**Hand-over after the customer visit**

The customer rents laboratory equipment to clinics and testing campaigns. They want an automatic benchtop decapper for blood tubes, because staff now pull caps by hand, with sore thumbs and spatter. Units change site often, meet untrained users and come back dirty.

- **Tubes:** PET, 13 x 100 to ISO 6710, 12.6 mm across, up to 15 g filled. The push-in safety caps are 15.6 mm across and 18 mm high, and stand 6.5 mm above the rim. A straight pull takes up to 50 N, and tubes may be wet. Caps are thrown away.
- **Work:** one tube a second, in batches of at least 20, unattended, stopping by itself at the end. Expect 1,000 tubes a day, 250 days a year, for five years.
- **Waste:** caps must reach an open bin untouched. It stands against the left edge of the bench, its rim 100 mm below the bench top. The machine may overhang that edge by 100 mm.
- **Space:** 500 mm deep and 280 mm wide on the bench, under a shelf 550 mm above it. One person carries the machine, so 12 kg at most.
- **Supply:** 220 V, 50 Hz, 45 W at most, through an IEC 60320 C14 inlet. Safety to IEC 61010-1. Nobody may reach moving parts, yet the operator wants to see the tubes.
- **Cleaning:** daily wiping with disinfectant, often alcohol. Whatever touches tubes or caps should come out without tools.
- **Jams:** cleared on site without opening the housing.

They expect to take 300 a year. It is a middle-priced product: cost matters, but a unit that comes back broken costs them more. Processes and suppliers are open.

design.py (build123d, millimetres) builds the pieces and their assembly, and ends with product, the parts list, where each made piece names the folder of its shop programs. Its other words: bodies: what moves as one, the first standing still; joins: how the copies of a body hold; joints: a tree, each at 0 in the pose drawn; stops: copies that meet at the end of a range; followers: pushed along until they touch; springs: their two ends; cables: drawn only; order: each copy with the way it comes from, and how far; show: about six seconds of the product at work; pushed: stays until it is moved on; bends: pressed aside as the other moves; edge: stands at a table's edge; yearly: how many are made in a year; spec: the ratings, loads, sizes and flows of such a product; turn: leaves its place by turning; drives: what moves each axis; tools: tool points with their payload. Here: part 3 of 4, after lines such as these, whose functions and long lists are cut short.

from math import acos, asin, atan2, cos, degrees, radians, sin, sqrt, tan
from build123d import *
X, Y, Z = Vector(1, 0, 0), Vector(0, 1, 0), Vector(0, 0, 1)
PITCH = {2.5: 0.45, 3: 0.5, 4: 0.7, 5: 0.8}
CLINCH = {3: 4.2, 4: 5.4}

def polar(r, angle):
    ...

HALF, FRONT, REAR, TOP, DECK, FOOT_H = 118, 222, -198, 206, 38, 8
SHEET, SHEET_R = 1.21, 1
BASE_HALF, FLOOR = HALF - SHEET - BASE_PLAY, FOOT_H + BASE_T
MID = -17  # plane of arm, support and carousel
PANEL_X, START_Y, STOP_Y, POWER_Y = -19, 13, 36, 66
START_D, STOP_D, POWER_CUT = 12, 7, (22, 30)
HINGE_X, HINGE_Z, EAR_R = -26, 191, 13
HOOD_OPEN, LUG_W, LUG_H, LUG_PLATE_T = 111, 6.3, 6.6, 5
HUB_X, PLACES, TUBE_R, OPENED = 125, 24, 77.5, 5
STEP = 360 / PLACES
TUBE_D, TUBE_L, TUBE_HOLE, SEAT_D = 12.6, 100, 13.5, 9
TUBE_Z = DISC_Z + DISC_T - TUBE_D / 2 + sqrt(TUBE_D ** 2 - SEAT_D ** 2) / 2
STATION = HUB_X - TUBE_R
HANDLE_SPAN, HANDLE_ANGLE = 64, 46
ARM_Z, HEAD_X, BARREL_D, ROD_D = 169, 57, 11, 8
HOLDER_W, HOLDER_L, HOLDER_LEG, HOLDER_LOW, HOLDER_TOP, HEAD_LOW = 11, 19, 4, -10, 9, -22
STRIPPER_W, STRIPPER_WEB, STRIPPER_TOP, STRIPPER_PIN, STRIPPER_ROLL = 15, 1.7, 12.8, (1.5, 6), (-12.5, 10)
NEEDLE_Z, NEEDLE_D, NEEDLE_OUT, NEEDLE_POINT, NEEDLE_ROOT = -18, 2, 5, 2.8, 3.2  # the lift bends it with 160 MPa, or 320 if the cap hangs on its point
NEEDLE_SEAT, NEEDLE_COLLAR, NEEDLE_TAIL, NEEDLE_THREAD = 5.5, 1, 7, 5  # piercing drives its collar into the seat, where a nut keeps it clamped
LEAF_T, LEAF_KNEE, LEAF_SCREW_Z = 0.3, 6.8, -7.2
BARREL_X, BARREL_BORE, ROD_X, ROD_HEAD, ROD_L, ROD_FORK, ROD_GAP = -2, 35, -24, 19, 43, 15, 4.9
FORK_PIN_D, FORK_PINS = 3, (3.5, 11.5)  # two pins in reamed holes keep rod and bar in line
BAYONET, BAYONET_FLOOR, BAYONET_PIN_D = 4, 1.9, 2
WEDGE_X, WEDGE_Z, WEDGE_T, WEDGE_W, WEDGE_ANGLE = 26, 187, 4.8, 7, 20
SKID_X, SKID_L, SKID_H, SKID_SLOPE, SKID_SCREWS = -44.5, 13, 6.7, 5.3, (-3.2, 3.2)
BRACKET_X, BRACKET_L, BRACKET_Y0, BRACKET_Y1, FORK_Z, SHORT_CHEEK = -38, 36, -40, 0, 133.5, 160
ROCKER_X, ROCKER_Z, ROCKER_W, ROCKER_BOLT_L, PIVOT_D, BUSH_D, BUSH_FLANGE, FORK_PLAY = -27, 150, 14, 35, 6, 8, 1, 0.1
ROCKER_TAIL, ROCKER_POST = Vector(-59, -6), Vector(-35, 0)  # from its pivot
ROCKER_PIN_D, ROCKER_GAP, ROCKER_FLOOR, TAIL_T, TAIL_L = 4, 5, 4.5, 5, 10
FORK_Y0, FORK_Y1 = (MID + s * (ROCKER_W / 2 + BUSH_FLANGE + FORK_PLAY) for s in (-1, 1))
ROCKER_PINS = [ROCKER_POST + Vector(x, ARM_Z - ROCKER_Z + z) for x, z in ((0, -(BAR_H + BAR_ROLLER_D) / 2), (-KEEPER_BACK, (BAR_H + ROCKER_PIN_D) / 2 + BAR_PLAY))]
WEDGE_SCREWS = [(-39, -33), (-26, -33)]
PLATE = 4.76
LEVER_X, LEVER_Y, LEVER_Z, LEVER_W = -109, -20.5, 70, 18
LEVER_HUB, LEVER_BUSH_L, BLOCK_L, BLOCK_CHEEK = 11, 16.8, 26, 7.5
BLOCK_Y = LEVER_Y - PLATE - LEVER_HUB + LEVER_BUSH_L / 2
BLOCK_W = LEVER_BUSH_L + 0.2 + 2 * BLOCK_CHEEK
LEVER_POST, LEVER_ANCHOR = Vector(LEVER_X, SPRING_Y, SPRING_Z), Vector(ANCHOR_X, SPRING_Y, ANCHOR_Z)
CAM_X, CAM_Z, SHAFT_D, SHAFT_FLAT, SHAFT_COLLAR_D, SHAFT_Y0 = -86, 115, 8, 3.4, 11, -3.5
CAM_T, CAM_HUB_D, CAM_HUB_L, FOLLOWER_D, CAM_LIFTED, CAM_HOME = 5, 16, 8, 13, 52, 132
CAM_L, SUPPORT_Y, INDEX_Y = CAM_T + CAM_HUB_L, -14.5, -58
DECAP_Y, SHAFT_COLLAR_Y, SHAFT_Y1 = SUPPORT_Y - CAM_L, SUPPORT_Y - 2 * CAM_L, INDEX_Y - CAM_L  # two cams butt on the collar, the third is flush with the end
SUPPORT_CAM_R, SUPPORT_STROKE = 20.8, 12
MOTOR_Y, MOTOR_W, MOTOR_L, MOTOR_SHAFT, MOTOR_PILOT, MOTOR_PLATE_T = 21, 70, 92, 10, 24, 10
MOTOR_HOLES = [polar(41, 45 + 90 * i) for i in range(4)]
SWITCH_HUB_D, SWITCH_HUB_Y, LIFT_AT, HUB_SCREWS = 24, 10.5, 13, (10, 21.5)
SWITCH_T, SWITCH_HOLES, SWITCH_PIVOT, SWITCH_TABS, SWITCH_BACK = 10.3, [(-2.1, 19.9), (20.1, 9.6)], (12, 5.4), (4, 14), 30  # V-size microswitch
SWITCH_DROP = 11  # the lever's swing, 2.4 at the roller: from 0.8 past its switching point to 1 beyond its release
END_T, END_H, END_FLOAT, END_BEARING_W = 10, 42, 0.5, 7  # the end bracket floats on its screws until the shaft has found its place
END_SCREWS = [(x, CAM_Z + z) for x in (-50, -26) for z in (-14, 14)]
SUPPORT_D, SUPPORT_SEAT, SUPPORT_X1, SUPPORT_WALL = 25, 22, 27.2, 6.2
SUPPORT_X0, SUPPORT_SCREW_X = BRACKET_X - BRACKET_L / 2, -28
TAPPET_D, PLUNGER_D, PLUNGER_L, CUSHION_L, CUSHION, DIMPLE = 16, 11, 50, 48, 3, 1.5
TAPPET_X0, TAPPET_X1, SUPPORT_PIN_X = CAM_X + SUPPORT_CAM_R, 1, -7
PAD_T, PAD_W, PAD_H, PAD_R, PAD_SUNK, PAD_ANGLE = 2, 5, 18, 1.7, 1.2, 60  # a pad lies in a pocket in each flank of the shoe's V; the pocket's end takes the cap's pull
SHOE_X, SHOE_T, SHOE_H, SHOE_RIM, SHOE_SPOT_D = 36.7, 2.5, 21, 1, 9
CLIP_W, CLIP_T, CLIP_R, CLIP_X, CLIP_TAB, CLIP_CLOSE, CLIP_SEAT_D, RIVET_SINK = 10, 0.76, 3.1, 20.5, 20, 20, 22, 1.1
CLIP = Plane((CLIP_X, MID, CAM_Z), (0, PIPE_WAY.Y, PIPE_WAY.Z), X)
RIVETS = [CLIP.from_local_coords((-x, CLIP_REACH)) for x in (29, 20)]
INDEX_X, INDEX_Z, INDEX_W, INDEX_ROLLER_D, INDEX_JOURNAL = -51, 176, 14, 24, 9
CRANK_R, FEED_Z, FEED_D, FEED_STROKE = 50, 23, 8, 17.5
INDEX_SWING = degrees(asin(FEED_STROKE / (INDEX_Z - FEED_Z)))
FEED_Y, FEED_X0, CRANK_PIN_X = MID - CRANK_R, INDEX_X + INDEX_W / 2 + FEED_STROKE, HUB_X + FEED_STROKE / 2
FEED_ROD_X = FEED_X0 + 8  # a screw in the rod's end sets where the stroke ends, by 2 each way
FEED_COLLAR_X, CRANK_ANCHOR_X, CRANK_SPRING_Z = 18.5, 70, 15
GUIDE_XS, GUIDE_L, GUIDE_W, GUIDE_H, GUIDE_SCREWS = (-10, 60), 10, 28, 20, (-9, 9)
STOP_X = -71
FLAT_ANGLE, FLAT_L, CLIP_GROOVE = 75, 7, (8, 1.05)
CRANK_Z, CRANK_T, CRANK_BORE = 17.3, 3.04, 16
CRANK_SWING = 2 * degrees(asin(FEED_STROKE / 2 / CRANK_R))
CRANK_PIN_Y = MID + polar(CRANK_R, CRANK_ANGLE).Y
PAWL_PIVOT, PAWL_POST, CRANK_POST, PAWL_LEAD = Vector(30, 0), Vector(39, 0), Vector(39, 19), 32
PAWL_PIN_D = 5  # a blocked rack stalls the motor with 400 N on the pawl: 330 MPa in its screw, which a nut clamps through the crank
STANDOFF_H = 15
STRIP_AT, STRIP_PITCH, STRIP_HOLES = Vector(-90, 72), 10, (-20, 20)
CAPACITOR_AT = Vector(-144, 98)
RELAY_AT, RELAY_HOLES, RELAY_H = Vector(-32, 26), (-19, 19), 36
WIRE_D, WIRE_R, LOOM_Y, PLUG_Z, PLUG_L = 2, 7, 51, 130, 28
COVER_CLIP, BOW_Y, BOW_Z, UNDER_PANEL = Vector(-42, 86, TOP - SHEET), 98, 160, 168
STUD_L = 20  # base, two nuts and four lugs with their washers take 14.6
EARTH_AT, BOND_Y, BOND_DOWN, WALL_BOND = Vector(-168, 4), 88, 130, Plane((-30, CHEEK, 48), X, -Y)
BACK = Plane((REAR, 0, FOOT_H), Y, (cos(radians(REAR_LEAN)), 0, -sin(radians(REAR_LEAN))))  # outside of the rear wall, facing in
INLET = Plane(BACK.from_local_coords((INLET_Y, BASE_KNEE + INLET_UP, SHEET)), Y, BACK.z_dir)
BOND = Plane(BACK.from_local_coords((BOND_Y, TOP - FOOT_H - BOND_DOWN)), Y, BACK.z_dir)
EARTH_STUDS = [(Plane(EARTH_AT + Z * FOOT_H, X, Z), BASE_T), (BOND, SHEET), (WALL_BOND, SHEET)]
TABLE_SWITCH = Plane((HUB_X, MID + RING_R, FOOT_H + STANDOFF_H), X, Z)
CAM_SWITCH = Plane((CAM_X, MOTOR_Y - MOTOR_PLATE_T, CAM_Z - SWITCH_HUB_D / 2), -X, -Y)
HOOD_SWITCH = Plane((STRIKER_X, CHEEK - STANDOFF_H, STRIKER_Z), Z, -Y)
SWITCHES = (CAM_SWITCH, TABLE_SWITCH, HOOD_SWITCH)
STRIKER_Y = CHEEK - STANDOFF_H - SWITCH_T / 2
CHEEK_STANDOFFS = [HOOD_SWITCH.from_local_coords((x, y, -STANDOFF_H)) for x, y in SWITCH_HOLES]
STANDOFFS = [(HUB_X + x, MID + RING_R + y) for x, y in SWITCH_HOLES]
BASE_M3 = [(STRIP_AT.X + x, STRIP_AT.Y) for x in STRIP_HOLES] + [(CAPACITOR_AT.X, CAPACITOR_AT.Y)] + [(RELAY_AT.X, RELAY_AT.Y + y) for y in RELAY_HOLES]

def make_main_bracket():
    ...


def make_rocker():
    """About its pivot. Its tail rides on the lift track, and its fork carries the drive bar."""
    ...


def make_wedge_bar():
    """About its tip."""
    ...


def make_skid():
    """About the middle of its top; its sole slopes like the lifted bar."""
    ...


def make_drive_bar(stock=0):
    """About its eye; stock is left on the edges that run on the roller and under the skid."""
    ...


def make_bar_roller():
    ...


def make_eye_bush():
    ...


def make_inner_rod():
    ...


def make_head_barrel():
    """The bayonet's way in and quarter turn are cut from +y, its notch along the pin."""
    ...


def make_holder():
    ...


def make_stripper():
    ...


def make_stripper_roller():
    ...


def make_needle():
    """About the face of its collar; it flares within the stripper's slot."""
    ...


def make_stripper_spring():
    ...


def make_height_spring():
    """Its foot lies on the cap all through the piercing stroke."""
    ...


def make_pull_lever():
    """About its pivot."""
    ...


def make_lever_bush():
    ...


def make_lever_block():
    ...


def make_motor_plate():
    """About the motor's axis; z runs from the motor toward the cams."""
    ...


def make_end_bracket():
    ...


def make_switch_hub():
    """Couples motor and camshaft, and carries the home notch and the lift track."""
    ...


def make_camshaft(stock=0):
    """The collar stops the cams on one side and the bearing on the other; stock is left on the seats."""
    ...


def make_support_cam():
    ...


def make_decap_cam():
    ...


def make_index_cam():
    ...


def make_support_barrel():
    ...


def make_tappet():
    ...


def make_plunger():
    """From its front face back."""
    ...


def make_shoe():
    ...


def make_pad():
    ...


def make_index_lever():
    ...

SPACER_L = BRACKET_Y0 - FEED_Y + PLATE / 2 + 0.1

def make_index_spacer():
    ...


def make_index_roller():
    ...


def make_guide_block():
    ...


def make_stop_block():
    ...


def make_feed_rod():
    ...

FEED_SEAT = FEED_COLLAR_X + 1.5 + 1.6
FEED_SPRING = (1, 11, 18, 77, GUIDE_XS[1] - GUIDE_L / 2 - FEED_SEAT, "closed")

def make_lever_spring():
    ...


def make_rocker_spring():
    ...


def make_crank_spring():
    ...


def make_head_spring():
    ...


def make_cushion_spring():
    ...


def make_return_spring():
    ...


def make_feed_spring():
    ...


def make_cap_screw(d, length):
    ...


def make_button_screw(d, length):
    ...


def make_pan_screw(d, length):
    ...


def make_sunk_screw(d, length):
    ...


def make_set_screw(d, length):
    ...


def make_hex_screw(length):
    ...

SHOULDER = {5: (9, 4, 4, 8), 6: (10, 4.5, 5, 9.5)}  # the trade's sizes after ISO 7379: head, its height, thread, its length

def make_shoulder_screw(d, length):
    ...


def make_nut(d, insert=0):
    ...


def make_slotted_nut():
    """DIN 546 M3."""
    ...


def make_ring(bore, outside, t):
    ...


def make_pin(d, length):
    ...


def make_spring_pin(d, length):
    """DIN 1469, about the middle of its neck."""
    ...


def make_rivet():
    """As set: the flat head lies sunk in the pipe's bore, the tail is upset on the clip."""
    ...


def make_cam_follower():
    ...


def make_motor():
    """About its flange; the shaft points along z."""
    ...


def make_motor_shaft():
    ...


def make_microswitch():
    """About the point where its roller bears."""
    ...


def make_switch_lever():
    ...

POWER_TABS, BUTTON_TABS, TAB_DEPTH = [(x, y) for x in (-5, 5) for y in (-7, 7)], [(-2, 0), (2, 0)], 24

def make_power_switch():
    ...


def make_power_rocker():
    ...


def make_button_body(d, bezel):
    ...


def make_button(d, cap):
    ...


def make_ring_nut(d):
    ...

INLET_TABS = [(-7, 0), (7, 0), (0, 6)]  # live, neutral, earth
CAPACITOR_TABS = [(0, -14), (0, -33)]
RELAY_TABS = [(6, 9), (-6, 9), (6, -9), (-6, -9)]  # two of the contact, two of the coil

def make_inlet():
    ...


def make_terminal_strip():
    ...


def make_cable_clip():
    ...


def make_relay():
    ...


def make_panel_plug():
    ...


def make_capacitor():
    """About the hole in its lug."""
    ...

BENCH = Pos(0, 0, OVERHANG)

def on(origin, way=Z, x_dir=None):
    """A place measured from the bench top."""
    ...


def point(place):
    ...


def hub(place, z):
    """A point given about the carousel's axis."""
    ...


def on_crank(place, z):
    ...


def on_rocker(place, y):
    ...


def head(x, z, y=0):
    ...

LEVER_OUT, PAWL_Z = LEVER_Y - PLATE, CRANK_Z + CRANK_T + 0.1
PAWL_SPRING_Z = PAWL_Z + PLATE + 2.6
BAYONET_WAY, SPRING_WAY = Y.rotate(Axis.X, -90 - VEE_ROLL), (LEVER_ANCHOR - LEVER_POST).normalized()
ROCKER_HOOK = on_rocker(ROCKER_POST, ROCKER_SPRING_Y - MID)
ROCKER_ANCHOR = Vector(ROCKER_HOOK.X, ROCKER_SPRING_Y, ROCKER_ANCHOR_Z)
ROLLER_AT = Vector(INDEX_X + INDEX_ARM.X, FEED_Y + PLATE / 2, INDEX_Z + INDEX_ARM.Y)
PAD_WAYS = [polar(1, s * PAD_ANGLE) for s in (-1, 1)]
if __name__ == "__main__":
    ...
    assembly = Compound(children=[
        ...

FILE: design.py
        *[on(place - CLIP.y_dir * CLIP_T, -CLIP.y_dir) * make_rivet() for place in RIVETS],  # Rivet

        on((FEED_ROD_X, FEED_Y, FEED_Z), X) * make_feed_rod(),  # Feed rod-1
        on((FEED_X0 + 2.8, FEED_Y, FEED_Z), -X) * make_hex_screw(12),  # Feed screw-1
        on((CRANK_PIN_X, CRANK_PIN_Y, CRANK_SPRING_Z), -Z) * make_spring_pin(5, 16),  # Crank pin-1
        on((CRANK_ANCHOR_X, CRANK_PIN_Y, CRANK_SPRING_Z)) * make_spring_pin(2.5, 8),  # Spring post-2
        on((CRANK_ANCHOR_X + 1.25, CRANK_PIN_Y, CRANK_SPRING_Z), X) * make_crank_spring(),  # Crank spring-1
        on((FEED_COLLAR_X, FEED_Y, FEED_Z - 7)) * make_pin(3, 14),  # Cross pin-1
        on((FEED_SEAT, FEED_Y, FEED_Z), -X) * make_ring(8.4, 16, 1.6),  # Feed washer-1
        on((FEED_SEAT, FEED_Y, FEED_Z), X) * make_feed_spring(),  # Feed spring-1
        *[on((x, FEED_Y, FLOOR)) * make_guide_block() for x in GUIDE_XS],  # Guide block
        on((STOP_X, FEED_Y, FLOOR)) * make_stop_block(),  # Stop block-1
        on((INDEX_X - INDEX_W / 2 - 2.8, FEED_Y, FEED_Z), X) * make_hex_screw(20),  # Stop screw-1
        on((STOP_X - GUIDE_L / 2, FEED_Y, FEED_Z), -X) * make_nut(4),  # Nut M4-1
        on((FEED_ROD_X, FEED_Y, FEED_Z), -X) * make_nut(4),  # Nut M4-2
        on((INDEX_X, FEED_Y + PLATE / 2, INDEX_Z), -Y, X.rotate(Axis.Y, -INDEX_SWING)) * make_index_lever(),  # Index lever-1

        on((INDEX_X, BRACKET_Y0, INDEX_Z), -Y) * make_index_spacer(),  # Index spacer-1
        on((INDEX_X, BRACKET_Y0 - SPACER_L, INDEX_Z), -Y) * make_ring(5.3, 15, 2),  # Index washer-1
        on((INDEX_X, BRACKET_Y0 - SPACER_L - 2, INDEX_Z), -Y) * make_cap_screw(5, 40),  # Index screw-1
        on(ROLLER_AT + Y * 0.15, Y) * make_index_roller(),  # Index roller-1
        on(ROLLER_AT + Y * 8, Y) * make_shoulder_screw(6, 8),  # Roller screw-1

        on((BRACKET_X, 0, FLOOR)) * make_main_bracket(),  # Main bracket-1
        on((ROCKER_X, MID, ROCKER_Z)) * make_rocker(),  # Rocker-1
        *[on(on_rocker(pin, -ROCKER_W / 2), Y) * make_pin(ROCKER_PIN_D, ROCKER_W) for pin in ROCKER_PINS],  # Rocker pin
        on(on_rocker(ROCKER_PINS[0], 0.1 - ROCKER_GAP / 2), Y) * make_bar_roller(),  # Bar roller-1
        on(on_rocker(ROCKER_TAIL, ROCKER_W / 2), Y) * make_cam_follower(),  # Cam follower-2
        on(on_rocker(ROCKER_TAIL, ROCKER_W / 2 - TAIL_T), -Y) * make_ring(5.3, 10, 1),  # Washer M5-2
        on(on_rocker(ROCKER_TAIL, ROCKER_W / 2 - TAIL_T - 1), -Y) * make_nut(5, 1.5),  # Lock nut M5-3
        on((ROCKER_X, FORK_Y0 + FORK_PLAY, ROCKER_Z), Y) * make_eye_bush(),  # Eye bush-2
        on((ROCKER_X, FORK_Y1 - FORK_PLAY, ROCKER_Z), -Y) * make_eye_bush(),  # Eye bush-3
        on(ROCKER_HOOK, -Y) * make_spring_pin(5, 25),  # Rocker post-1
        on(ROCKER_ANCHOR, Y) * make_spring_pin(5, 16),  # End post-1
        on(ROCKER_ANCHOR + Z * 2.5) * make_rocker_spring(),  # Rocker spring-1
        on((ROCKER_X, BRACKET_Y1 - ROCKER_BOLT_L, ROCKER_Z), -Y) * make_shoulder_screw(6, ROCKER_BOLT_L),  # Rocker bolt-1
        on((ROCKER_X, BRACKET_Y1, ROCKER_Z), Y) * make_nut(5, 1.5),  # Lock nut M5-1
        on((WEDGE_X, MID, WEDGE_Z)) * make_wedge_bar(),  # Wedge bar-1
        *[on((x, y, WEDGE_Z + WEDGE_T)) * make_cap_screw(4, 12) for x, y in WEDGE_SCREWS],  # Block screw
        on((SKID_X, MID, WEDGE_Z)) * make_skid(),  # Skid-1
        *[on((SKID_X + x, MID, WEDGE_Z + WEDGE_T)) * make_pan_screw(3, 10) for x in SKID_SCREWS],  # Skid screw

        on((LEVER_X, BLOCK_Y, FLOOR)) * make_lever_block(),  # Lever block-1
        on((LEVER_X, BLOCK_Y - BLOCK_W / 2, LEVER_Z), Y) * make_pin(PIVOT_D, BLOCK_W),  # Lever pin-1
        on((LEVER_X, LEVER_Y, LEVER_Z), -Y) * make_pull_lever(),  # Pull lever-1
        on((LEVER_X, LEVER_OUT - LEVER_HUB, LEVER_Z), Y) * make_lever_bush(),  # Lever bush-1
        on((LEVER_X, LEVER_OUT, CAM_Z), -Y) * make_cam_follower(),  # Cam follower-1
        on((LEVER_X, LEVER_Y, CAM_Z), Y) * make_ring(5.3, 10, 1),  # Washer M5-1
        on((LEVER_X, LEVER_Y + 1, CAM_Z), Y) * make_nut(5, 1.5),  # Lock nut M5-2
        on((LEVER_X, LEVER_Y + 6, ARM_Z), Y) * make_shoulder_screw(6, 6),  # Arm screw-1
        on((LEVER_X, LEVER_OUT, ARM_Z), -Y) * make_nut(5),  # Nut M5-1
        on(ROLLER_AT - Y * PLATE, -Y) * make_nut(5),  # Nut M5-2
        on(LEVER_POST, -Y) * make_spring_pin(5, 30),  # Lever post-1
        on(LEVER_ANCHOR, -Y) * make_spring_pin(5, 20),  # Anchor post-1
        on(LEVER_POST + SPRING_WAY * 2.5, SPRING_WAY) * make_lever_spring(),  # Lever spring-1

        on((LEVER_X, MID + PLATE / 2, ARM_Z), -Y) * make_drive_bar(),  # Drive bar-1
        on((LEVER_X, MID - PLATE / 2 - BUSH_FLANGE, ARM_Z), Y) * make_eye_bush(),  # Eye bush-1
        on((ROD_X, MID, ARM_Z), X) * make_inner_rod(),  # Inner rod-1
        *[on((ROD_X + x, MID - 5, ARM_Z), Y) * make_pin(FORK_PIN_D, 10) for x in FORK_PINS],  # Fork pin
        on((BARREL_X + BAYONET, MID + BARREL_D / 2, ARM_Z), -Y) * make_pin(BAYONET_PIN_D, 8),  # Bayonet pin-1
        on((ROD_X + ROD_L, MID, ARM_Z), X) * make_head_spring(),  # Head spring-1
        on((BARREL_X, MID, ARM_Z), X, BAYONET_WAY) * make_head_barrel(),  # Head barrel-1
        on(head(0, 0)) * make_holder(),  # Holder-1
        on(head(-HOLDER_L, 0)) * make_height_spring(),  # Height spring-1
        on(head(HOLDER_LEG, 0)) * make_stripper_spring(),  # Stripper spring-1
        on(head(0, NEEDLE_Z), -X) * make_needle(),  # Needle-1
        on(head(HOLDER_LEG, 0), X) * make_pan_screw(3, 20),  # Head screw-1
        on(head(HOLDER_LEG + LEAF_T, LEAF_SCREW_Z), X) * make_pan_screw(3, 5),  # Leaf screw-3
        on(head(HOLDER_LEG, NEEDLE_Z), X) * make_slotted_nut(),  # Needle nut-1
        on(head(0, 0)) * make_stripper(),  # Stripper-1
        *[on(head(*place, -7), Y) * make_pin(2, 14) for place in (STRIPPER_PIN, STRIPPER_ROLL)],  # Head pin
        on(head(*STRIPPER_ROLL, -HOLDER_W / 2), Y) * make_stripper_roller(),  # Stripper roller-1

        on((CAM_X, MOTOR_Y, CAM_Z), -Y) * make_motor_plate(),  # Motor plate-1
        on((CAM_X, MOTOR_Y, CAM_Z), -Y) * make_motor(),  # Motor-1
        on((CAM_X, MOTOR_Y, CAM_Z), -Y) * make_motor_shaft(),  # Motor shaft-1
        *[on((CAM_X + q.X, MOTOR_Y - MOTOR_PLATE_T, CAM_Z + q.Y), -Y) * make_cap_screw(5, 20) for q in MOTOR_HOLES],  # Motor screw
        on((CAM_X, SWITCH_HUB_Y, CAM_Z), -Y) * make_switch_hub(),  # Switch hub-1
        on((CAM_X, SHAFT_Y0, CAM_Z), -Y) * make_camshaft(),  # Camshaft-1
        on((CAM_X, SUPPORT_Y, CAM_Z), -Y) * make_support_cam(),  # Support cam-1
        on((CAM_X, DECAP_Y, CAM_Z), -Y) * make_decap_cam(),  # Decap cam-1
        on((CAM_X, INDEX_Y, CAM_Z), -Y) * make_index_cam(),  # Index cam-1
        on((CAM_X, SWITCH_HUB_Y - HUB_SCREWS[0], CAM_Z + 12)) * make_set_screw(4, 8),  # Long set screw-3
        on((CAM_X, SWITCH_HUB_Y - HUB_SCREWS[1], CAM_Z + SHAFT_FLAT + 5)) * make_set_screw(4, 5),  # Set screw-1
        *[on((CAM_X, y - CAM_T - CAM_HUB_L / 2, CAM_Z + SHAFT_FLAT + 5)) * make_set_screw(4, 5) for y in (SUPPORT_Y, DECAP_Y, INDEX_Y)],  # Set screw
        on((CAM_X, BRACKET_Y0, CAM_Z), -Y) * make_end_bracket(),  # End bracket-1
        on((CAM_X, BRACKET_Y0 - END_T, CAM_Z), Y) * make_ring(12.6, 22, END_BEARING_W),  # Camshaft bearing outer-1
        on((CAM_X, BRACKET_Y0 - END_T, CAM_Z), Y) * make_ring(8, 12.5, END_BEARING_W),  # Camshaft bearing inner-1
        *[on((x, BRACKET_Y0 - END_T + 2, z), -Y) * make_cap_screw(5, 16) for x, z in END_SCREWS],  # End screw

        on((SUPPORT_X0, MID, CAM_Z), X) * make_support_barrel(),  # Support barrel-1
        on((SUPPORT_SCREW_X, MID + SUPPORT_SEAT / 2 - DIMPLE + 8, CAM_Z), Y) * make_set_screw(4, 8),  # Long set screw-4
        on((TAPPET_X0, MID, CAM_Z), X) * make_tappet(),  # Tappet-1
        on((SHOE_X, MID, CAM_Z), X) * make_plunger(),  # Plunger-1
        on((SUPPORT_PIN_X, MID, CAM_Z + 2), -Z) * make_pin(3, 14),  # Cross pin-2
        on((SHOE_X - PLUNGER_L, MID, CAM_Z), -X) * make_cushion_spring(),  # Cushion spring-1
        on((TAPPET_X1, MID, CAM_Z), X) * make_return_spring(),  # Return spring-1
        on((SHOE_X, MID, CAM_Z), X) * make_shoe(),  # Shoe-1
        on((SHOE_X + SHOE_T, MID, CAM_Z), X) * make_sunk_screw(3, 10),  # Sunk screw-7
        *[on(Vector(STATION, MID, CAM_Z) - way * (TUBE_D / 2 + PAD_T), way, Z) * make_pad() for way in PAD_WAYS],  # Pad

        *[BENCH * place.location * make_microswitch() for place in (CAM_SWITCH, TABLE_SWITCH)],  # Home switch
        *[BENCH * place.location * make_switch_lever() for place in SWITCHES],  # Switch lever
        *[BENCH * place.location * Pos(x, y, SWITCH_T) * make_button_screw(3, 16) for place in SWITCHES for x, y in SWITCH_HOLES],  # Switch screw
        *[on((x, y, FOOT_H)) * make_ring(3, CLINCH[3], STANDOFF_H) for x, y in STANDOFFS],  # Standoff
        *[on(place, -Y) * make_ring(3, CLINCH[3], STANDOFF_H) for place in CHEEK_STANDOFFS],  # Standoff
        on((PANEL_X, POWER_Y, TOP)) * make_power_switch(),  # Power switch-1
        on((PANEL_X, POWER_Y, TOP)) * make_power_rocker(),  # Power rocker-1
        on((PANEL_X, START_Y, TOP)) * make_button_body(START_D, 14),  # Start switch-1
        on((PANEL_X, START_Y, TOP)) * make_button(START_D, 9.5),  # Start button-1
        on((PANEL_X, STOP_Y, TOP)) * make_button_body(STOP_D, 11.5),  # Stop switch-1
        on((PANEL_X, STOP_Y, TOP)) * make_button(STOP_D, 8.5),  # Stop button-1
        BENCH * HOOD_SWITCH.location * make_microswitch(),  # Hood switch-1
        on((PANEL_X, START_Y, TOP - SHEET), -Z) * make_ring_nut(START_D),  # Start switch nut-1
        on((PANEL_X, STOP_Y, TOP - SHEET), -Z) * make_ring_nut(STOP_D),  # Stop switch nut-1
        BENCH * INLET.location * make_inlet(),  # Inlet-1
        on(STRIP_AT + Z * FLOOR) * make_terminal_strip(),  # Terminal strip-1
        *[on((x, y, FLOOR + 6)) * make_pan_screw(3, 12) for x, y in BASE_M3[:2]],  # Strip screw
        on(CAPACITOR_AT + Z * FLOOR) * make_capacitor(),  # Capacitor-1
        on(CAPACITOR_AT + Z * (FLOOR + 2)) * make_pan_screw(3, 8),  # Capacitor screw-1
        *[on((x, LOOM_Y, DECK - SHEET), -Z) * make_cable_clip() for x in (10, 95)],  # Cable clip
        on((-SHEET, LOOM_Y, 100), -X, Z) * make_cable_clip(),  # Cable clip-3
        on(COVER_CLIP, -Z, Y) * make_cable_clip(),  # Cable clip-4
        on((-SHEET, LOOM_Y, PLUG_Z), -X, Z) * make_panel_plug(),  # Panel plug-1
        on(RELAY_AT + Z * FLOOR) * make_relay(),  # Relay-1
        *[on(RELAY_AT + Vector(0, y, FLOOR + 2)) * make_pan_screw(3, 8) for y in RELAY_HOLES],  # Relay screw
        *[BENCH * place.location * make_pin(4, STUD_L) for place, _ in EARTH_STUDS],  # Earth stud
        *[BENCH * place.offset(t + 3.2 * i).location * make_nut(4) for i in (0, 1) for place, t in EARTH_STUDS],  # Nut M4
    ])


# ================================================================ product

PAINT, PIPE_GREY, WHITE = "#d3d4ca paint", "#c6c4b0 plastic", "#f1eee2 plastic"
ALU, STAINLESS, FREE_STAINLESS, SPRING_STRIP, ACETAL = "aluminium 6061-T6", "stainless steel 304", "stainless steel 303", "stainless spring steel 301", "acetal (POM)"
# A slow magnet rotor stops within 5 degrees of the camshaft; an induction motor would coast through the home notch.
# Without power its magnet and gears hold the shaft anywhere: the springs turn it with 0.45 N m at most.
# Running, 20 W at 750 rpm are 0.255 N m, which the 12.5:1 head makes 2.3 N m at 73% efficiency.
# With 60 N to pierce and 50 N to lift the greased mechanism asks 1.8 N m at its peak. The motor's heat leaves by its plate, the base and the cover.
MOTOR = "AC synchronous gear motor, permanent magnet, 70 mm flange, 220 V 20 W, 12.5:1, 60 rpm, holds 0.6 N m unpowered, with thermal protector and a hex socket in the rotor's rear end"
MICROSWITCH = "roller lever microswitch, V size with short lever, sealed, 250 V 5 A"


def made(material, finish, *names, **more):
    return {name: {"folder": name.lower().replace(" ", "_"), "material": material, "finish": finish, **more} for name in names}


def standard(look=None, **names):
    return {name.replace("_", " "): {"bought": size, **(look or {})} for name, size in names.items()}


def unit(name, material, finish, grams, **more):
    return {"bought": name, "material": material, "finish": finish, "grams": grams, **more}


def thread(male, d, start, end):
    return {"male": male, "d": d, "pitch": PITCH.get(d, 0.75), "from": list(start), "to": list(end)}


def bushing(d):
    return [thread(True, d, (0, 0, 0), (0, 0, -18))]


def shoulder_screw(d, length):
    _, _, size, reach = SHOULDER[d]
    return {"bought": f"socket shoulder screw {d} x {length} M{size}, hardened and ground", "material": "alloy steel 42CrMo4", "finish": "blackened steel",
            "threads": [thread(True, size, (0, 0, -length), (0, 0, -length - reach))]}


def spring_pin(d, length):
    return {"bought": f"grooved pin with neck DIN 1469 {d} x {length}", "material": FREE_STAINLESS, "finish": "stainless steel"}


def copies(name, first, last=None):
    """Name-1 to Name-first, or Name-first to Name-last."""
    return [f"{name}-{i}" for i in (range(first, last + 1) if last else range(1, first + 1))]


def ones(*names):
    return [f"{name}-1" for name in names]


def put(names, way=None, travel=30, **more):
    step = {"put": [names] if isinstance(names, str) else names, **more}
    return {**step, "from": list(way), "travel": travel} if way else step


def group(name, *steps):
    return {"group": name, "steps": list(steps)}


def joint(name, kind, parent, place, axis, span=None, **more):
    return {"name": name, "type": kind, "on": parent, "moves": name, "at": point(place), "axis": list(axis), **({"range": span} if span else {}), **more}


def spring(copy, body_a, a, body_b, b):
    return {"copy": copy, "from": [body_a, point(a)], "to": [body_b, point(b)]}


def wire(colour, *corners):
    """A 0.5 mm2 lead from terminal to terminal, laid in straight runs with round corners; a pair (axis, value) runs along that axis."""
    points = []
    for corner in corners:
        points.append(corner if isinstance(corner, Vector) else points[-1] + corner[0] * (corner[1] - points[-1].dot(corner[0])))
    through = []
    for a, b in zip(points, points[1:]):
        way = (b - a).normalized()
        for end in (a if a is points[0] else a + way * WIRE_R, b if b is points[-1] else b - way * WIRE_R):
            through.append(["frame", point(end), list(way)])
    return {"d": WIRE_D, "finish": colour + " plastic", "through": through}


def way_in(number, s, y):
    """The last two runs to a way of the terminal strip, on its left (-1) or right (1) side."""
    end = STRIP_AT + Vector((3.5 - number) * STRIP_PITCH, s * 10, FLOOR + 9)
    return [Vector(end.X, y, end.Z), end]


def plug_way(lane, z):
    return Vector(-8 + 3 * (lane // 3), LOOM_Y + 3 * (lane % 3 - 1), z)


def to_plug(lane, z):
    """From height z up through the wall's clip into the panel's socket."""
    return [plug_way(lane, z), (Z, PLUG_Z - PLUG_L / 2)]


def to_panel(lane, tab):
    """From the plug in a bow away from the cams and through the cover's clip to a tab: the cover lifts by 80, and is then unplugged."""
    across, layer = 3 * (lane % 3 - 1), 3 * (lane // 3)
    return [plug_way(lane, PLUG_Z + PLUG_L / 2), (Z, BOW_Z), Vector(COVER_CLIP.X + across, BOW_Y + layer, BOW_Z), (Z, COVER_CLIP.Z - 8 + layer),
            (Y, tab.Y), (Z, UNDER_PANEL), (X, tab.X), tab]


LIVE, NEUTRAL, EARTH = (INLET.from_local_coords((*tab, TAB_DEPTH)) for tab in INLET_TABS)
POWER = [Vector(PANEL_X + x, POWER_Y + y, TOP - TAB_DEPTH) for x, y in POWER_TABS]  # live in and out, neutral in and out
RELAY = [RELAY_AT + Vector(x, y, FLOOR + RELAY_H + 7) for x, y in RELAY_TABS]
START, STOP = ([Vector(PANEL_X + x, y, TOP - TAB_DEPTH) for x, _ in BUTTON_TABS] for y in (START_Y, STOP_Y))
AT_CAM, AT_TABLE, AT_HOOD = ([place.from_local_coords((x, SWITCH_BACK, SWITCH_T / 2)) for x in SWITCH_TABS] for place in SWITCHES)
CAPACITOR = [CAPACITOR_AT + Vector(x, y, FLOOR + 32) for x, y in CAPACITOR_TABS]
LEADS = [Vector(CAM_X, y, CAM_Z - MOTOR_W / 2 + 0.5) for y in (107, 104, 101, 98)]  # main, auxiliary, common, earth
STUD = EARTH_AT + Z * (FLOOR + 5)

MOVES, FALL = ("camshaft", "carousel", "cushion", "cap.slide", "cap.turn"), 26.5
OPENING = [(0.25, 24, 0, 0.5, 0, 0), (0.2, 49, 0, CUSHION, 0, 0), (0.4, 85, 0, CUSHION, 0, 0), (0.2, 104, 0, CUSHION, 7, 0), (0.1, 108, 0, CUSHION, 7.5, 8), (0.25, CAM_HOME, 0, CUSHION, 3.5, FALL)]
NEXT = [(0.1, 146, 360, CUSHION, 3.8, FALL), (0.1, 156, 362.4, CUSHION, 4, FALL), (0.2, 176, 367.7, CUSHION, 9, FALL), (0.3, 204, 373.3, CUSHION, 21, FALL),
        (0.2, 226, 360 + STEP, CUSHION, 29, FALL), (0.2, 248, 360 + STEP, CUSHION, 33, FALL),
        (0.25, 275, 360 + STEP, CUSHION, 31, FALL), (0.15, 294, 360 + STEP, 1, 29, FALL), (0.25, 320, 360 + STEP, 0, 24, FALL), (0.25, 342, 360 + STEP, 0, 22, FALL)]


def run(rows):
    return [{"move": {"start": 1.5}, "seconds": 0.15}] + [{"move": {"start": 0, **dict(zip(MOVES, values))}, "seconds": seconds, "steady": True} for seconds, *values in rows]


CAPS = copies("Cap", PLACES - OPENED - 1)

product = {
    "name": "Automatic blood tube decapper",
    "yearly": 300,
    "pieces": {
        **made("aluminium 5052-H32", "aluminium", "Base"),
        **made("steel DC01", PAINT, "Deck", "Front wall", "Cover"),
        **made("ABS", "#16242e plastic", "Slot surround"),
        **made("PETG", "clear", "Hood top", "Hood left", "Hood right", "Hinge pad", "Hood striker"),
        **made(ACETAL, WHITE, "Bottom disc", "Middle disc", "Top disc", "Support barrel", "Guide block", "Stripper roller", "Skid"),
        **made(ACETAL, "black plastic", "Home pin"),
        **made("PA6", WHITE, "Index roller"),
        **made("PVC", PIPE_GREY, "Chute", "Drop pipe"),
        **made("rubber NBR", "black rubber", "Pad"),
        **made(ALU, "aluminium", "Post", "Drive disk", "Carousel housing", "Main bracket", "Rocker", "Lever block", "Motor plate", "End bracket", "Stop block", "Hood stop"),
        **made(ALU, "#4d7078 anodised aluminium", "Wedge bar"),
        **made(STAINLESS, "stainless steel", "Drive bar", "Inner rod", "Shoe"),
        **made(FREE_STAINLESS, "stainless steel", "Head barrel", "Holder", "Stripper", "Hinge bush", "Plunger", "Feed rod", "Spindle"),
        **made("stainless steel 420", "stainless steel", "Needle", threads=[thread(True, 3, (0, 0, -NEEDLE_TAIL), (0, 0, NEEDLE_THREAD - NEEDLE_TAIL))]),
        **made("mild steel S235", "zinc steel", "Pull lever", "Index lever"),
        **made("steel C45", "blackened steel", "Camshaft", "Switch hub", "Support cam", "Decap cam", "Index cam", "Ratchet wheel", "Pawl"),
        **made("phosphor bronze", "bronze", "Eye bush", "Lever bush", "Tappet", "Bar roller"),
        **made("brass C360", "brass", "Index spacer"),
        **made("brass C260", "brass", "Crank"),
        **made(SPRING_STRIP, "stainless steel", "Stripper spring", "Height spring", "Detent leaf", "Chute clip", flexible=True),
        **made("spring steel", "spring steel", "Lever spring", "Rocker spring", "Pawl spring", "Crank spring", "Cushion spring", "Return spring", "Feed spring"),
        **made(STAINLESS, "stainless steel", "Head spring"),
        **standard(Clinch_nut_M4="CLINCH M4", Clinch_nut_M3="CLINCH M3", Standoff="STANDOFF M3x15", Earth_stud=f"STUD M4x{STUD_L}",
                   Deck_screw="ISO7380 M4x8", Switch_screw="ISO7380 M3x16",
                   Frame_screw="ISO4762 M5x12", End_screw="ISO4762 M5x16", Motor_screw="ISO4762 M5x20", Index_screw="ISO4762 M5x40", Block_screw="ISO4762 M4x12",
                   Strip_screw="ISO7045 M3x12", Capacitor_screw="ISO7045 M3x8", Relay_screw="ISO7045 M3x8", Skid_screw="ISO7045 M3x10",
                   Stop_screw="ISO4017 M4x20", Feed_screw="ISO4017 M4x12", Post_stud="ROD M3x16", Set_screw="ISO4026 M4x5", Long_set_screw="ISO4026 M4x8",
                   Nut_M4="ISO4032 M4", Pawl_nut="ISO4032 M4", Nut_M5="ISO4032 M5", Lock_nut_M5="ISO7040 M5", Lock_nut_M4="ISO10511 M4", Spindle_clip="DIN6799 8",
                   Washer_M5="ISO7089 M5", Feed_washer="ISO7089 M8", Nylon_washer="NYLON M4",
                   Base_dowel="ISO2338 4x10", Rocker_pin="ISO2338 4x14", Lever_pin="ISO2338 6x32",
                   Cross_pin="ISO2338 3x14", Fork_pin="ISO2338 3x10", Bayonet_pin="ISO2338 2x8",
                   Spindle_bearing_outer="BEARING 6800", Spindle_bearing_inner="BEARING 6800", Camshaft_bearing_outer="BEARING 608", Camshaft_bearing_inner="BEARING 608"),
        **standard({"finish": "stainless steel"}, Grip_screw="ISO7380 M4x10", Hinge_screw="ISO7045 M4x20", Sunk_screw="ISO10642 M3x10", Pin_screw="ISO10642 M2.5x10",
                   Head_screw="ISO7045 M3x20", Leaf_screw="ISO7045 M3x5"),
        **standard({"finish": PAINT}, Cover_screw="ISO7380 M3x8"),
        "Hinge spring": unit("interlaced wave spring with shim ends 12 x 16, free length 6, 70 N/mm", SPRING_STRIP, "stainless steel", 1.4),
        "Index washer": unit("heavy washer DIN 7349 M5", "mild steel S235", "zinc steel", 2.4),
        "Head pin": unit("hardened stainless dowel pin ISO 8734 C1 2 x 14", "stainless steel 420", "stainless steel", 0.3),
        "Needle nut": unit("slotted round nut DIN 546 M3", STAINLESS, "stainless steel", 0.4, threads=[thread(False, 3, (0, 0, 0), (0, 0, 2.5))]),
        "Pawl screw": shoulder_screw(PAWL_PIN_D, 5), "Arm screw": shoulder_screw(6, 6), "Roller screw": shoulder_screw(6, 8), "Rocker bolt": shoulder_screw(6, ROCKER_BOLT_L),
        "Spring post": spring_pin(2.5, 8), "Crank post": spring_pin(2.5, 12), "Lever post": spring_pin(5, 30), "Anchor post": spring_pin(5, 20), "Crank pin": spring_pin(5, 16),
        "Rocker post": spring_pin(5, 25), "End post": spring_pin(5, 16),
        "Rivet": unit("countersunk solid rivet 3 x 6, soft aluminium", "aluminium 1050-H14", "aluminium", 0.1),
        "Deck seal": unit("closed-cell EPDM foam sealing washer 23 x 31 x 1.5", "foam", "black rubber", 0.2),
        "Cam follower": unit("needle roller cam follower CF5, 13 x 9", "bearing steel 100Cr6", "steel", 10, threads=[thread(True, 5, (0, 0, -5.5), (0, 0, -13))]),
        "Foot": unit("rubber foot 20 x 8 with M4 stud", "rubber", "black rubber", 4, threads=[thread(True, 4, (0, 0, 0), (0, 0, 7))]),
        "Knob": unit("mushroom knob 24 mm with M4 brass insert", "bakelite", "black plastic", 8, threads=[thread(False, 4, (0, 0, 0), (0, 0, 9))]),
        "Handle": unit("bow handle, 64 mm centres, M4", "zinc", "chrome", 18, threads=[thread(False, 4, (s * HANDLE_SPAN / 2, 0, 0), (s * HANDLE_SPAN / 2, 0, 8)) for s in (-1, 1)]),
        "Elbow": unit("PVC-U socket elbow 45 degrees, 40 mm", "PVC", PIPE_GREY, 75),
        "Tube": unit("blood collection tube 13 x 100", "PET", "clear", 4.5, prop=True),
        "Sample": unit("blood sample", "blood", "#38100e plastic", 5, prop=True),
        "Label": unit("paper label of a blood tube", "paper", "white paint", 0.1, prop=True),
        "Cap": unit("push-in safety cap for 13 mm blood tubes", "rubber", "#f5281e plastic", 2, prop=True),
        "Pierced cap": unit("push-in safety cap, on the needle", "rubber", "#f5281e plastic", 2, prop=True),
        "Motor": unit(MOTOR, "aluminium A380", "dark grey paint", 1575, threads=[thread(False, 5, q, q - Z * 12) for q in MOTOR_HOLES]),
        "Motor shaft": unit(MOTOR, "steel C45", "steel", 25),
        **{name: unit(MICROSWITCH, "PBT-GF30 V0", "black plastic", 8) for name in ("Home switch", "Hood switch")},
        "Switch lever": unit(MICROSWITCH, STAINLESS, "stainless steel", 1),
        "Relay": unit("flange-mounted relay, coil 220 V AC, one make contact 250 V 10 A", "PC V0", "grey plastic", 38),
        "Panel plug": unit("keyed six-way connector with latch, 3 mm pitch, 250 V 5 A, on a self-adhesive mount", "PA6 V0", "white plastic", 5),
        "Power switch": unit("rocker switch KCD4, two-pole, neon lamp, 250 V 16 A", "PA6 V0", "black plastic", 12),
        "Power rocker": unit("rocker switch KCD4, two-pole, neon lamp, 250 V 16 A", "PC V0", "#d4141c plastic", 3),
        "Start switch": unit("momentary push button switch 12 mm, normally open, 250 V 3 A", "PA6 V0", "black plastic", 4, threads=bushing(START_D)),
        "Start button": unit("momentary push button switch 12 mm, normally open, 250 V 3 A", "PC V0", "#3f9f68 plastic", 1),
        "Stop switch": unit("latching push button switch 7 mm, 250 V 1 A", "PA6 V0", "chrome", 4, threads=bushing(STOP_D)),
        "Stop button": unit("latching push button switch 7 mm, 250 V 1 A", "PC V0", "#d4141c plastic", 1),
        **{f"{name} switch nut": unit(f"panel nut M{d} x 0.75", "brass C360", "nickel", 1, threads=[thread(False, d, (0, 0, 0), (0, 0, 2.5))])
           for name, d in (("Start", START_D), ("Stop", STOP_D))},
        "Inlet": unit("mains inlet IEC 60320 C14, snap-in, with fuse T1A 250 V", "PA6 V0", "black plastic", 16),
        "Terminal strip": unit("terminal strip, six ways with two links, 380 V 10 A", "PA6 V0", "white plastic", 22),
        "Cable clip": unit("self-adhesive cable clip", "PA6 V0", "white plastic", 1),
        "Capacitor": unit("motor run capacitor CBB61 1.2 uF 450 V", "PBT-GF30 V0", "black plastic", 18),
    },
    "bodies": {
        "frame": ["Base-1"],
        "camshaft": ones("Motor shaft", "Switch hub", "Camshaft", "Support cam", "Decap cam", "Index cam", "Camshaft bearing inner") + copies("Set screw", 4) + ["Long set screw-3"],
        "pull lever": ones("Pull lever", "Lever bush", "Cam follower", "Washer M5", "Arm screw", "Nut M5", "Lever post") + ["Lock nut M5-2"],
        "arm": ones("Drive bar", "Eye bush", "Inner rod", "Bayonet pin", "Head spring", "Head barrel", "Holder", "Height spring", "Stripper spring",
                    "Needle", "Head screw", "Needle nut", "Head pin") + copies("Fork pin", 2) + ["Leaf screw-3"],
        "rocker": ones("Rocker", "Bar roller", "Rocker post") + copies("Rocker pin", 2) + copies("Eye bush", 2, 3) + ["Cam follower-2", "Washer M5-2", "Lock nut M5-3"],
        "stripper": ["Stripper-1", "Stripper roller-1", "Head pin-2"],
        "support": ["Tappet-1"],
        "cushion": ["Plunger-1", "Cross pin-2", "Shoe-1", "Sunk screw-7", "Pad-1", "Pad-2"],
        "index lever": ["Index lever-1", "Index roller-1", "Roller screw-1", "Nut M5-2"],
        "feed rod": ones("Feed rod", "Feed screw", "Cross pin", "Feed washer") + ["Nut M4-2"],
        "crank": ones("Crank", "Crank pin", "Pawl screw", "Pawl nut", "Crank post"),
        "pawl": ones("Pawl", "Spring post"),
        "carousel": ones("Spindle", "Spindle clip", "Drive disk", "Home pin", "Pin screw", "Ratchet wheel", "Bottom disc", "Middle disc", "Top disc", "Handle")
        + copies("Spindle bearing inner", 2) + copies("Long set screw", 2) + copies("Post", 6) + copies("Post stud", 3) + copies("Sunk screw", 6)
        + copies("Grip screw", 2, 3) + copies("Tube", PLACES) + copies("Label", PLACES) + copies("Sample", PLACES) + CAPS,
        "cap": ["Pierced cap-1"],
        "hood": ones("Hood top", "Hood left", "Hood right", "Hood striker", "Knob", "Grip screw") + copies("Hinge pad", 2) + ["Nylon washer-5"],
        "power": ["Power rocker-1"],
        "start": ["Start button-1"],
        "stop": ["Stop button-1"],
        "cam switch": ["Switch lever-1"],
        "table switch": ["Switch lever-2"],
        "hood switch": ["Switch lever-3"],
    },
    "joins": [
        ["Front wall-1", "Deck-1", "weld"],  # spot welds
        *[[a, b, "glue"] for a, b in (("Slot surround-1", "Front wall-1"), ("Hood left-1", "Hood top-1"), ("Hood right-1", "Hood top-1"), ("Hinge pad-1", "Hood left-1"),
                                      ("Hinge pad-2", "Hood right-1"), ("Chute-1", "Elbow-1"), ("Drop pipe-1", "Elbow-1"), ("Pad-1", "Shoe-1"),
                                      ("Pad-2", "Shoe-1"), ("Hood striker-1", "Hood right-1"), ("Panel plug-1", "Front wall-1"),
                                      *zip(copies("Cable clip", 4), ones("Deck", "Deck", "Front wall", "Cover")))],
        *[[a, b, "glue"] for a, b in (("Pawl screw-1", "Crank-1"), ("Needle nut-1", "Needle-1"), ("Sunk screw-7", "Plunger-1"),  # medium threadlocker
                                      *zip(copies("Set screw", 4), ones("Switch hub", "Support cam", "Decap cam", "Index cam")),
                                      *zip(copies("Long set screw", 4), ones("Ratchet wheel", "Drive disk", "Switch hub", "Main bracket")))],
        *[[a, b, "press"] for b, names in {
            "Base-1": copies("Clinch nut M4", 6) + copies("Clinch nut M3", 9) + copies("Standoff", 2) + copies("Base dowel", 6) + ["Earth stud-1", "Spring post-2"],
            "Front wall-1": copies("Clinch nut M4", 7, 8) + copies("Standoff", 3, 4) + ["Earth stud-3"], "Cover-1": ["Earth stud-2"],
            "Carousel housing-1": copies("Spindle bearing outer", 2), "Spindle-1": copies("Spindle bearing inner", 2),
            "Crank-1": ["Crank post-1", "Crank pin-1"], "Pawl-1": ["Spring post-1"], "Feed rod-1": ["Cross pin-1"], "Plunger-1": ["Cross pin-2"],
            "Main bracket-1": ["Anchor post-1"], "Rocker-1": ["Rocker post-1"] + copies("Rocker pin", 2) + copies("Eye bush", 2, 3), "Lever block-1": ["Lever pin-1"],
            "Pull lever-1": ["Lever bush-1", "Lever post-1"], "Drive bar-1": ["Eye bush-1"] + copies("Fork pin", 2), "Inner rod-1": ["Bayonet pin-1"] + copies("Fork pin", 2),
            "Holder-1": ["Head barrel-1", "Head pin-1"], "Stripper-1": ["Head pin-2"],
            "End bracket-1": ["Camshaft bearing outer-1", "End post-1"], "Camshaft-1": ["Camshaft bearing inner-1"]}.items() for a in names],

        *[[a, b, "snap"] for a, b in (("Power switch-1", "Cover-1"), ("Inlet-1", "Base-1"))],
        ["Chute clip-1", "Support barrel-1", "snap"],  # with the hood open the chute pulls off down its slope
        *[[rivet, held, "stake"] for rivet in copies("Rivet", 2) for held in ones("Chute", "Chute clip")],
        ["Bottom disc-1", "Drive disk-1", "rests"],  # the home pin turns the rack; with the head at home it lifts off its hub
        *[[f"Tube-{i}", "Bottom disc-1", "rests"] for i in range(1, PLACES + 1)],
        *[[f"{name}-{i}", f"Tube-{i}", how] for name, how in (("Sample", "rests"), ("Label", "glue")) for i in range(1, PLACES + 1)],
        *[[cap, f"Tube-{i}", "press"] for i, cap in enumerate(CAPS, 2)],
    ],
    # Cam tracks, tappet face, pivots, rollers and ratchet run in lithium grease with MoS2, renewed yearly; head, pads and hood hinges stay dry
    "joints": [
        joint("camshaft", "hinge", "frame", (CAM_X, MID, CAM_Z), Y),
        joint("pull lever", "hinge", "frame", (LEVER_X, BLOCK_Y, LEVER_Z), Y, [-16.3, 4.8]),
        joint("arm", "hinge", "pull lever", (LEVER_X, MID, ARM_Z), Y, [-7, 11]),
        joint("rocker", "hinge", "frame", (ROCKER_X, MID, ROCKER_Z), Y, [-2.5, 6.4]),
        joint("stripper", "hinge", "arm", head(*STRIPPER_PIN), Y, [0, 21]),
        joint("support", "slide", "frame", (0, MID, CAM_Z), X, [-SUPPORT_STROKE - 0.1, 0.1]),
        joint("cushion", "slide", "support", (0, MID, CAM_Z), X, [-CUSHION, CUSHION], after={"camshaft": CAM_LIFTED}),
        joint("index lever", "hinge", "frame", (INDEX_X, FEED_Y, INDEX_Z), -Y, [-INDEX_SWING, 0.2]),
        joint("feed rod", "slide", "frame", (0, FEED_Y, FEED_Z), X, [-FEED_STROKE, 0.2]),
        joint("crank", "hinge", "frame", hub((0, 0), CRANK_Z), Z, [-CRANK_SWING, 0.3]),
        joint("pawl", "hinge", "crank", on_crank(PAWL_PIVOT, PAWL_Z), Z, [-14, 1]),
        joint("carousel", "hinge", "frame", hub((0, 0), DECK), Z),
        joint("hood", "hinge", "frame", (HINGE_X, 0, HINGE_Z), -Y, [0, HOOD_OPEN], holds_by=["Hinge spring-1", "Hood left-1"]),
        joint("power", "hinge", "frame", (PANEL_X, POWER_Y, TOP), X, [0, 20]),
        joint("start", "slide", "frame", (PANEL_X, START_Y, TOP), -Z, [0, 1.5]),
        joint("stop", "slide", "frame", (PANEL_X, STOP_Y, TOP), -Z, [0, 1.5]),
        *[joint(name, "hinge", "frame", place.from_local_coords((*SWITCH_PIVOT, SWITCH_T / 2)), place.z_dir, [-1, SWITCH_DROP])
          for name, place in zip(("cam switch", "table switch", "hood switch"), SWITCHES)],
        # The cap is pushed off the needle and falls freely down the chute
        joint("cap", "turn-slide", "arm", head(0, 112, -170), -X, {"slide": [0, 33], "turn": [0, FALL]}, comes_out=True, holds_by="load", after={"camshaft": CAM_LIFTED, "cap.slide": 26}),
    ],
    "stops": [{"joint": "hood", "at": 0, "between": ["Hood top-1", "Deck-1"]}, {"joint": "hood", "at": HOOD_OPEN, "between": ["Hinge pad-2", "Hood stop-2"]},
              {"joint": "index lever", "at": -INDEX_SWING, "between": ["Index lever-1", "Stop screw-1"]}],
    "followers": [
        {"joint": "pull lever", "between": ["Cam follower-1", "Decap cam-1"], "pushed": True},  # the cam drives the working stroke
        {"joint": "pull lever", "between": ["Cam follower-1", "Decap cam-1"], "toward": 1},  # and the spring takes it forward again
        {"joint": "rocker", "between": ["Cam follower-2", "Switch hub-1"], "toward": -1},
        {"joint": "arm", "between": ["Drive bar-1", "Bar roller-1"], "toward": 1},  # by its weight, and by the rocker's keeper pin
        {"joint": "stripper", "between": ["Stripper roller-1", "Wedge bar-1"], "toward": -1},
        {"joint": "support", "between": ["Tappet-1", "Support cam-1"], "toward": -1},
        {"joint": "index lever", "between": ["Index roller-1", "Index cam-1"], "toward": -1},
        {"joint": "feed rod", "between": ["Feed screw-1", "Index lever-1"], "toward": -1},
        {"joint": "crank", "between": ["Crank pin-1", "Feed rod-1"], "toward": -1},
        {"joint": "carousel", "between": ["Ratchet wheel-1", "Pawl-1"], "pushed": True},
        {"joint": "pawl", "between": ["Pawl-1", "Ratchet wheel-1"], "toward": 1},
        {"joint": "cam switch", "between": ["Switch lever-1", "Switch hub-1"], "toward": 1},
        {"joint": "table switch", "between": ["Switch lever-2", "Ratchet wheel-1"], "toward": 1},
        {"joint": "hood switch", "between": ["Switch lever-3", "Hood striker-1"], "toward": 1},
    ],
    "bends": [
        ["Stripper spring-1", "Stripper-1"], ["Detent leaf-1", "Ratchet wheel-1"],
        ["Height spring-1", "Cap-1"],
        ["Cap-1", "Needle-1"],  # the needle pierces it
    ],
    "springs": [
        spring("Lever spring-1", "pull lever", LEVER_POST + SPRING_WAY * 2.5, "frame", LEVER_ANCHOR - SPRING_WAY * 2.5),
        spring("Rocker spring-1", "frame", ROCKER_ANCHOR + Z * 2.5, "rocker", ROCKER_HOOK - Z * 2.5),
        spring("Pawl spring-1", "pawl", on_crank(PAWL_POST + Y * 1.25, PAWL_SPRING_Z), "crank", on_crank(CRANK_POST - Y * 1.25, PAWL_SPRING_Z)),
        spring("Crank spring-1", "frame", (CRANK_ANCHOR_X + 1.25, CRANK_PIN_Y, CRANK_SPRING_Z), "crank", (CRANK_PIN_X - 2.5, CRANK_PIN_Y, CRANK_SPRING_Z)),
        spring("Feed spring-1", "feed rod", (FEED_SEAT, FEED_Y, FEED_Z), "frame", (FEED_SEAT + FEED_SPRING[4], FEED_Y, FEED_Z)),
        spring("Return spring-1", "support", (TAPPET_X1, MID, CAM_Z), "frame", (SUPPORT_X1 - SUPPORT_WALL, MID, CAM_Z)),
        spring("Cushion spring-1", "cushion", (SHOE_X - PLUNGER_L, MID, CAM_Z), "support", (SHOE_X - PLUNGER_L - CUSHION_L, MID, CAM_Z)),
    ],
    # One rail: 220 V AC, 50 Hz, 0.2 A running or stalled, from the C14 inlet and its T1A fuse. There is no board: the switches and one relay are the logic.
    # Live: inlet, one pole of the power rocker, latching stop button, hood switch, way 1 of the strip. Stop button and hood each cut motor and relay.
    # The start button joins way 1 to the linked ways 3 and 4, which feed the motor and the relay's coil. The relay's contact joins way 1 to way 2.
    # Motor: main winding on way 4, auxiliary winding on way 5 behind the capacitor, common on way 6 and through the rocker's second pole to neutral.
    # Earth: the inlet's lead under the first nut of the base's stud; under the second, one lead each to cover, front wall and motor. No lead crosses a joint.
    "cables": [
        wire("brown", LIVE, (X, -150), (Z, 62), *to_plug(3, 62)),
        wire("blue", NEUTRAL, (X, -156), (Z, 62), *to_plug(4, 62)),
        *[wire(colour, *to_panel(lane, tab)) for lane, (colour, tab) in
          enumerate((("red", START[0]), ("red", START[1]), ("blue", POWER[3]), ("brown", POWER[0]), ("blue", POWER[2]), ("brown", STOP[0])))],
        wire("brown", POWER[1], (Z, UNDER_PANEL - 3), Vector(STOP[1].X, STOP_Y, UNDER_PANEL - 3), STOP[1]),
        wire("brown", AT_HOOD[1], (X, -45), (Y, 70), *to_plug(5, AT_HOOD[1].Z)),
        wire("brown", AT_HOOD[0], (X, -45), (Z, FLOOR + 9), *way_in(1, 1, STRIKER_Y)),
        *[wire("red", *way_in(1 + 2 * i, 1, y)[::-1], (X, x), (Z, 52), (Y, LOOM_Y - 3 + 3 * i), *to_plug(i, 52)) for i, (x, y) in enumerate(((-45, 95), (-48, 98)))],
        wire("blue", *way_in(6, -1, 52)[::-1], (Z, 48), *to_plug(2, 48)),
        *[wire(colour, tab, (Z, 72), way_in(*way)[0] + Z * (63 - FLOOR), *way_in(*way))
          for tab, (colour, *way) in zip(RELAY, (("brown", 1, -1, 54), ("orange", 2, 1, 90), ("red", 3, 1, 90), ("blue", 6, -1, 54)))],
        *[wire("orange", AT_TABLE[i], (Y, y), (X, -20), *way_in(3 - i, -1, y)) for i, y in enumerate((LOOM_Y - 1.5, LOOM_Y + 1.5))],
        *[wire("white", AT_CAM[i], (Z, 36 + 3 * i), (X, -132 + 3 * i), (Y, y), *way_in(2 + 2 * i, -1, y)) for i, y in enumerate((40, 43))],
        *[wire(colour, LEADS[i], (Z, 62), *way_in(4 + i, 1, LEADS[i].Y)) for i, colour in enumerate(("black", "red", "blue"))],
        wire("black", CAPACITOR[0], (Z, 56), Vector(-95, 91, 56), *way_in(4, 1, 91)),
        wire("red", CAPACITOR[1], (Z, 56), Vector(-105, 53, 56), *way_in(5, -1, 53)),
        wire("#9cc42c", EARTH, (X, -156), Vector(-156, EARTH_AT.Y + 22, STUD.Z - 3), STUD + Vector(0, 3.5, -3)),
        wire("#9cc42c", STUD + X * 4, (X, -152), (Z, 70), (Y, BOND_Y - 16), (Z, UNDER_PANEL), (Y, BOND_Y), (Z, BOND.offset(STUD_L).origin.Z), BOND.offset(STUD_L).origin),
        wire("#9cc42c", WALL_BOND.offset(STUD_L).origin, (Y, 76), (X, -54), Vector(-54, 30, 44), Vector(-148, 30, 44), Vector(-148, 24, STUD.Z + 3), STUD + Vector(1.4, 1.4, 3)),
        wire("#9cc42c", LEADS[3], (Z, 68), Vector(EARTH_AT.X, 24, 68), Vector(EARTH_AT.X, EARTH_AT.Y, 45), EARTH_AT + Z * (FOOT_H + STUD_L)),
    ],
    "drives": [{"joint": "camshaft", "by": ["Motor-1", "Motor shaft-1"], "rated": 2.3, "peak": 2.5, "speed": 360, "brake": False}],
    "tools": [{"on": "Needle-1", "at": point(head(-STRIPPER_WEB - NEEDLE_OUT, NEEDLE_Z)), "payload_kg": 0.002},
              {"on": "Bottom disc-1", "at": point(hub((0, 0), TUBE_Z)), "payload_kg": 0.4}],
    "order": [
        put("Base-1"),
        put(copies("Clinch nut M4", 4), Z),
        put(copies("Clinch nut M4", 5, 6) + copies("Clinch nut M3", 5, 9) + copies("Standoff", 2) + ["Earth stud-1"], -Z),
        put(["Clinch nut M3-1", "Clinch nut M3-3"], path=[[0, 20, 0], [0, 0, 40]]),
        put(["Clinch nut M3-2", "Clinch nut M3-4"], path=[[0, -20, 0], [0, 0, 40]]),
        put(copies("Foot", 4), -Z),
        put("Inlet-1", -BACK.z_dir, 40),
        put(["Terminal strip-1", "Capacitor-1", "Relay-1", "Spring post-2", "Stop block-1"], Z, 60),
        put(copies("Strip screw", 2) + copies("Relay screw", 2) + ["Capacitor screw-1"], Z, 60),
        put(copies("Block screw", 5, 6), -Z), put("Stop screw-1", X), put("Nut M4-1", -X, 15), put("Nut M4-3", Z, 60), put("Nut M4-6", Z, 60),

        group("ratchet", put("Crank-1"), put("Crank post-1", Z), put("Crank pin-1", -Z), put("Ratchet wheel-1", Z), put("Pawl-1", Z), put("Spring post-1", Z), put("Pawl screw-1", Z),
              put("Pawl nut-1", -Z), put("Pawl spring-1", Z)),
        # The upper bearing is pressed onto the spindle by its inner ring. A stepped sleeve then drives outer ring and shoulder together, with an anvil under the lower inner ring.
        group("spindle", put("Spindle-1"), put(["Spindle bearing outer-2", "Spindle bearing inner-2"], -Z, 50)),
        group("turntable", put("Carousel housing-1"), put(["Spindle bearing outer-1", "Spindle bearing inner-1"], -Z),
              put("@ratchet", -Y, 60), put("@spindle", Z, 50), put("Spindle clip-1", -X, 20), put("Long set screw-1", polar(1, FLAT_ANGLE)),
              put("Detent leaf-1", Y), put(copies("Leaf screw", 2), Y)),
        put("@turntable", Z, 60), put(copies("Base dowel", 3, 4), -Z), put(copies("Frame screw", 8, 9), -Z), put("Crank spring-1", -Y, 20),
        put(["Home switch-2", "Switch lever-2"], Y), put(copies("Switch screw", 3, 4), Z),
        group("feed", put("Feed rod-1"), put("Cross pin-1", Z), put("Feed washer-1", X, 130), put("Feed spring-1", X, 130), put("Guide block-2", X, 70),
              put("Guide block-1", -X, 50), put("Nut M4-2", -X), put("Feed screw-1", -X)),
        put("@feed", Z, 60), put(copies("Block screw", 4), -Z),

        # Later the deck lifts off the ratchet with the drive in place: arm at home, and hood, head, wedge, support and drive disk off.
        group("deck", put("Deck-1"), put("Front wall-1", Z), put("Clinch nut M4-7", Y), put("Clinch nut M4-8", -Y), put("Slot surround-1", -X), put(copies("Standoff", 3, 4), Y),
              put("Earth stud-3", Y), put("Nut M4-5", -Y), put("Nut M4-8", -Y), put(["Hood switch-1", "Switch lever-3"], -Y), put(copies("Switch screw", 5, 6), -Y),
              put(copies("Cable clip", 2), -Z), put(["Cable clip-3", "Panel plug-1"], -X)),
        put("Deck seal-1", Z), put("@deck", Z, 80), put(copies("Nylon washer", 4), Z), put(copies("Deck screw", 6), Z),

        group("disk", put("Drive disk-1"), put("Home pin-1", Z), put("Pin screw-1", -Z)),
        put("@disk", Z, 40), put("Long set screw-2", polar(1, FLAT_ANGLE)),
        group("lid", put("Top disc-1"), put("Handle-1", Z), put(copies("Grip screw", 2, 3), -Z)),
        group("rack", put("Bottom disc-1"), put(copies("Post", 3), Z), put(copies("Sunk screw", 3), -Z), put(copies("Post stud", 3), Z), put("Middle disc-1", Z),
              put(copies("Post", 4, 6), Z), put("@lid", Z), put(copies("Sunk screw", 4, 6), Z)),
        put("@rack", Z, 170),

        group("support", put("Tappet-1"), put("Cushion spring-1", X, 60), put("Plunger-1", X), put("Return spring-1", X, 50), put("Support barrel-1", X, 110),
              put("Cross pin-2", -Z)),
        group("rocker", put("Rocker-1"), put(["Eye bush-2", "Rocker post-1"], -Y), put(["Eye bush-3", "Cam follower-2"], Y), put("Washer M5-2", -Y), put("Lock nut M5-3", -Y),
              put("Bar roller-1", -X, 20), put("Rocker pin-1", -Y)),
        group("arm", put("Drive bar-1"), put("Inner rod-1", X), put(copies("Fork pin", 2), Y), put("Eye bush-1", -Y), put("@rocker", -Z), put("Rocker pin-2", -Y)),
        group("wedge", put("Wedge bar-1"), put("Skid-1", -Z), put(copies("Skid screw", 2), Z)),
        group("bracket", put("Main bracket-1"), put("Anchor post-1", -Y), put("@support", X, 70), put("Long set screw-4", Y),
              put("@arm", Z, 60), put("Rocker bolt-1", -Y, 60), put("Lock nut M5-1", Y), put("@wedge", Z), put(copies("Block screw", 7, 8), Z)),
        put("@bracket", path=[[-52, 0, 0], [0, 0, 220]]), put(copies("Base dowel", 2), -Z), put(copies("Frame screw", 2), -Z),
        group("shoe", put("Shoe-1"), *[put(pad, path=[list(way * PAD_T), [0, 0, 30]]) for pad, way in zip(copies("Pad", 2), PAD_WAYS)]),
        put("@shoe", Y, 90), put("Sunk screw-7", path=[[22, 0, 0], [0, 90, 0]]),
        # The tubes come labelled, filled and capped
        put(copies("Tube", PLACES), Z, 110), put(copies("Label", PLACES) + copies("Sample", PLACES), Z, 110), put(["Pierced cap-1"] + CAPS, Z),
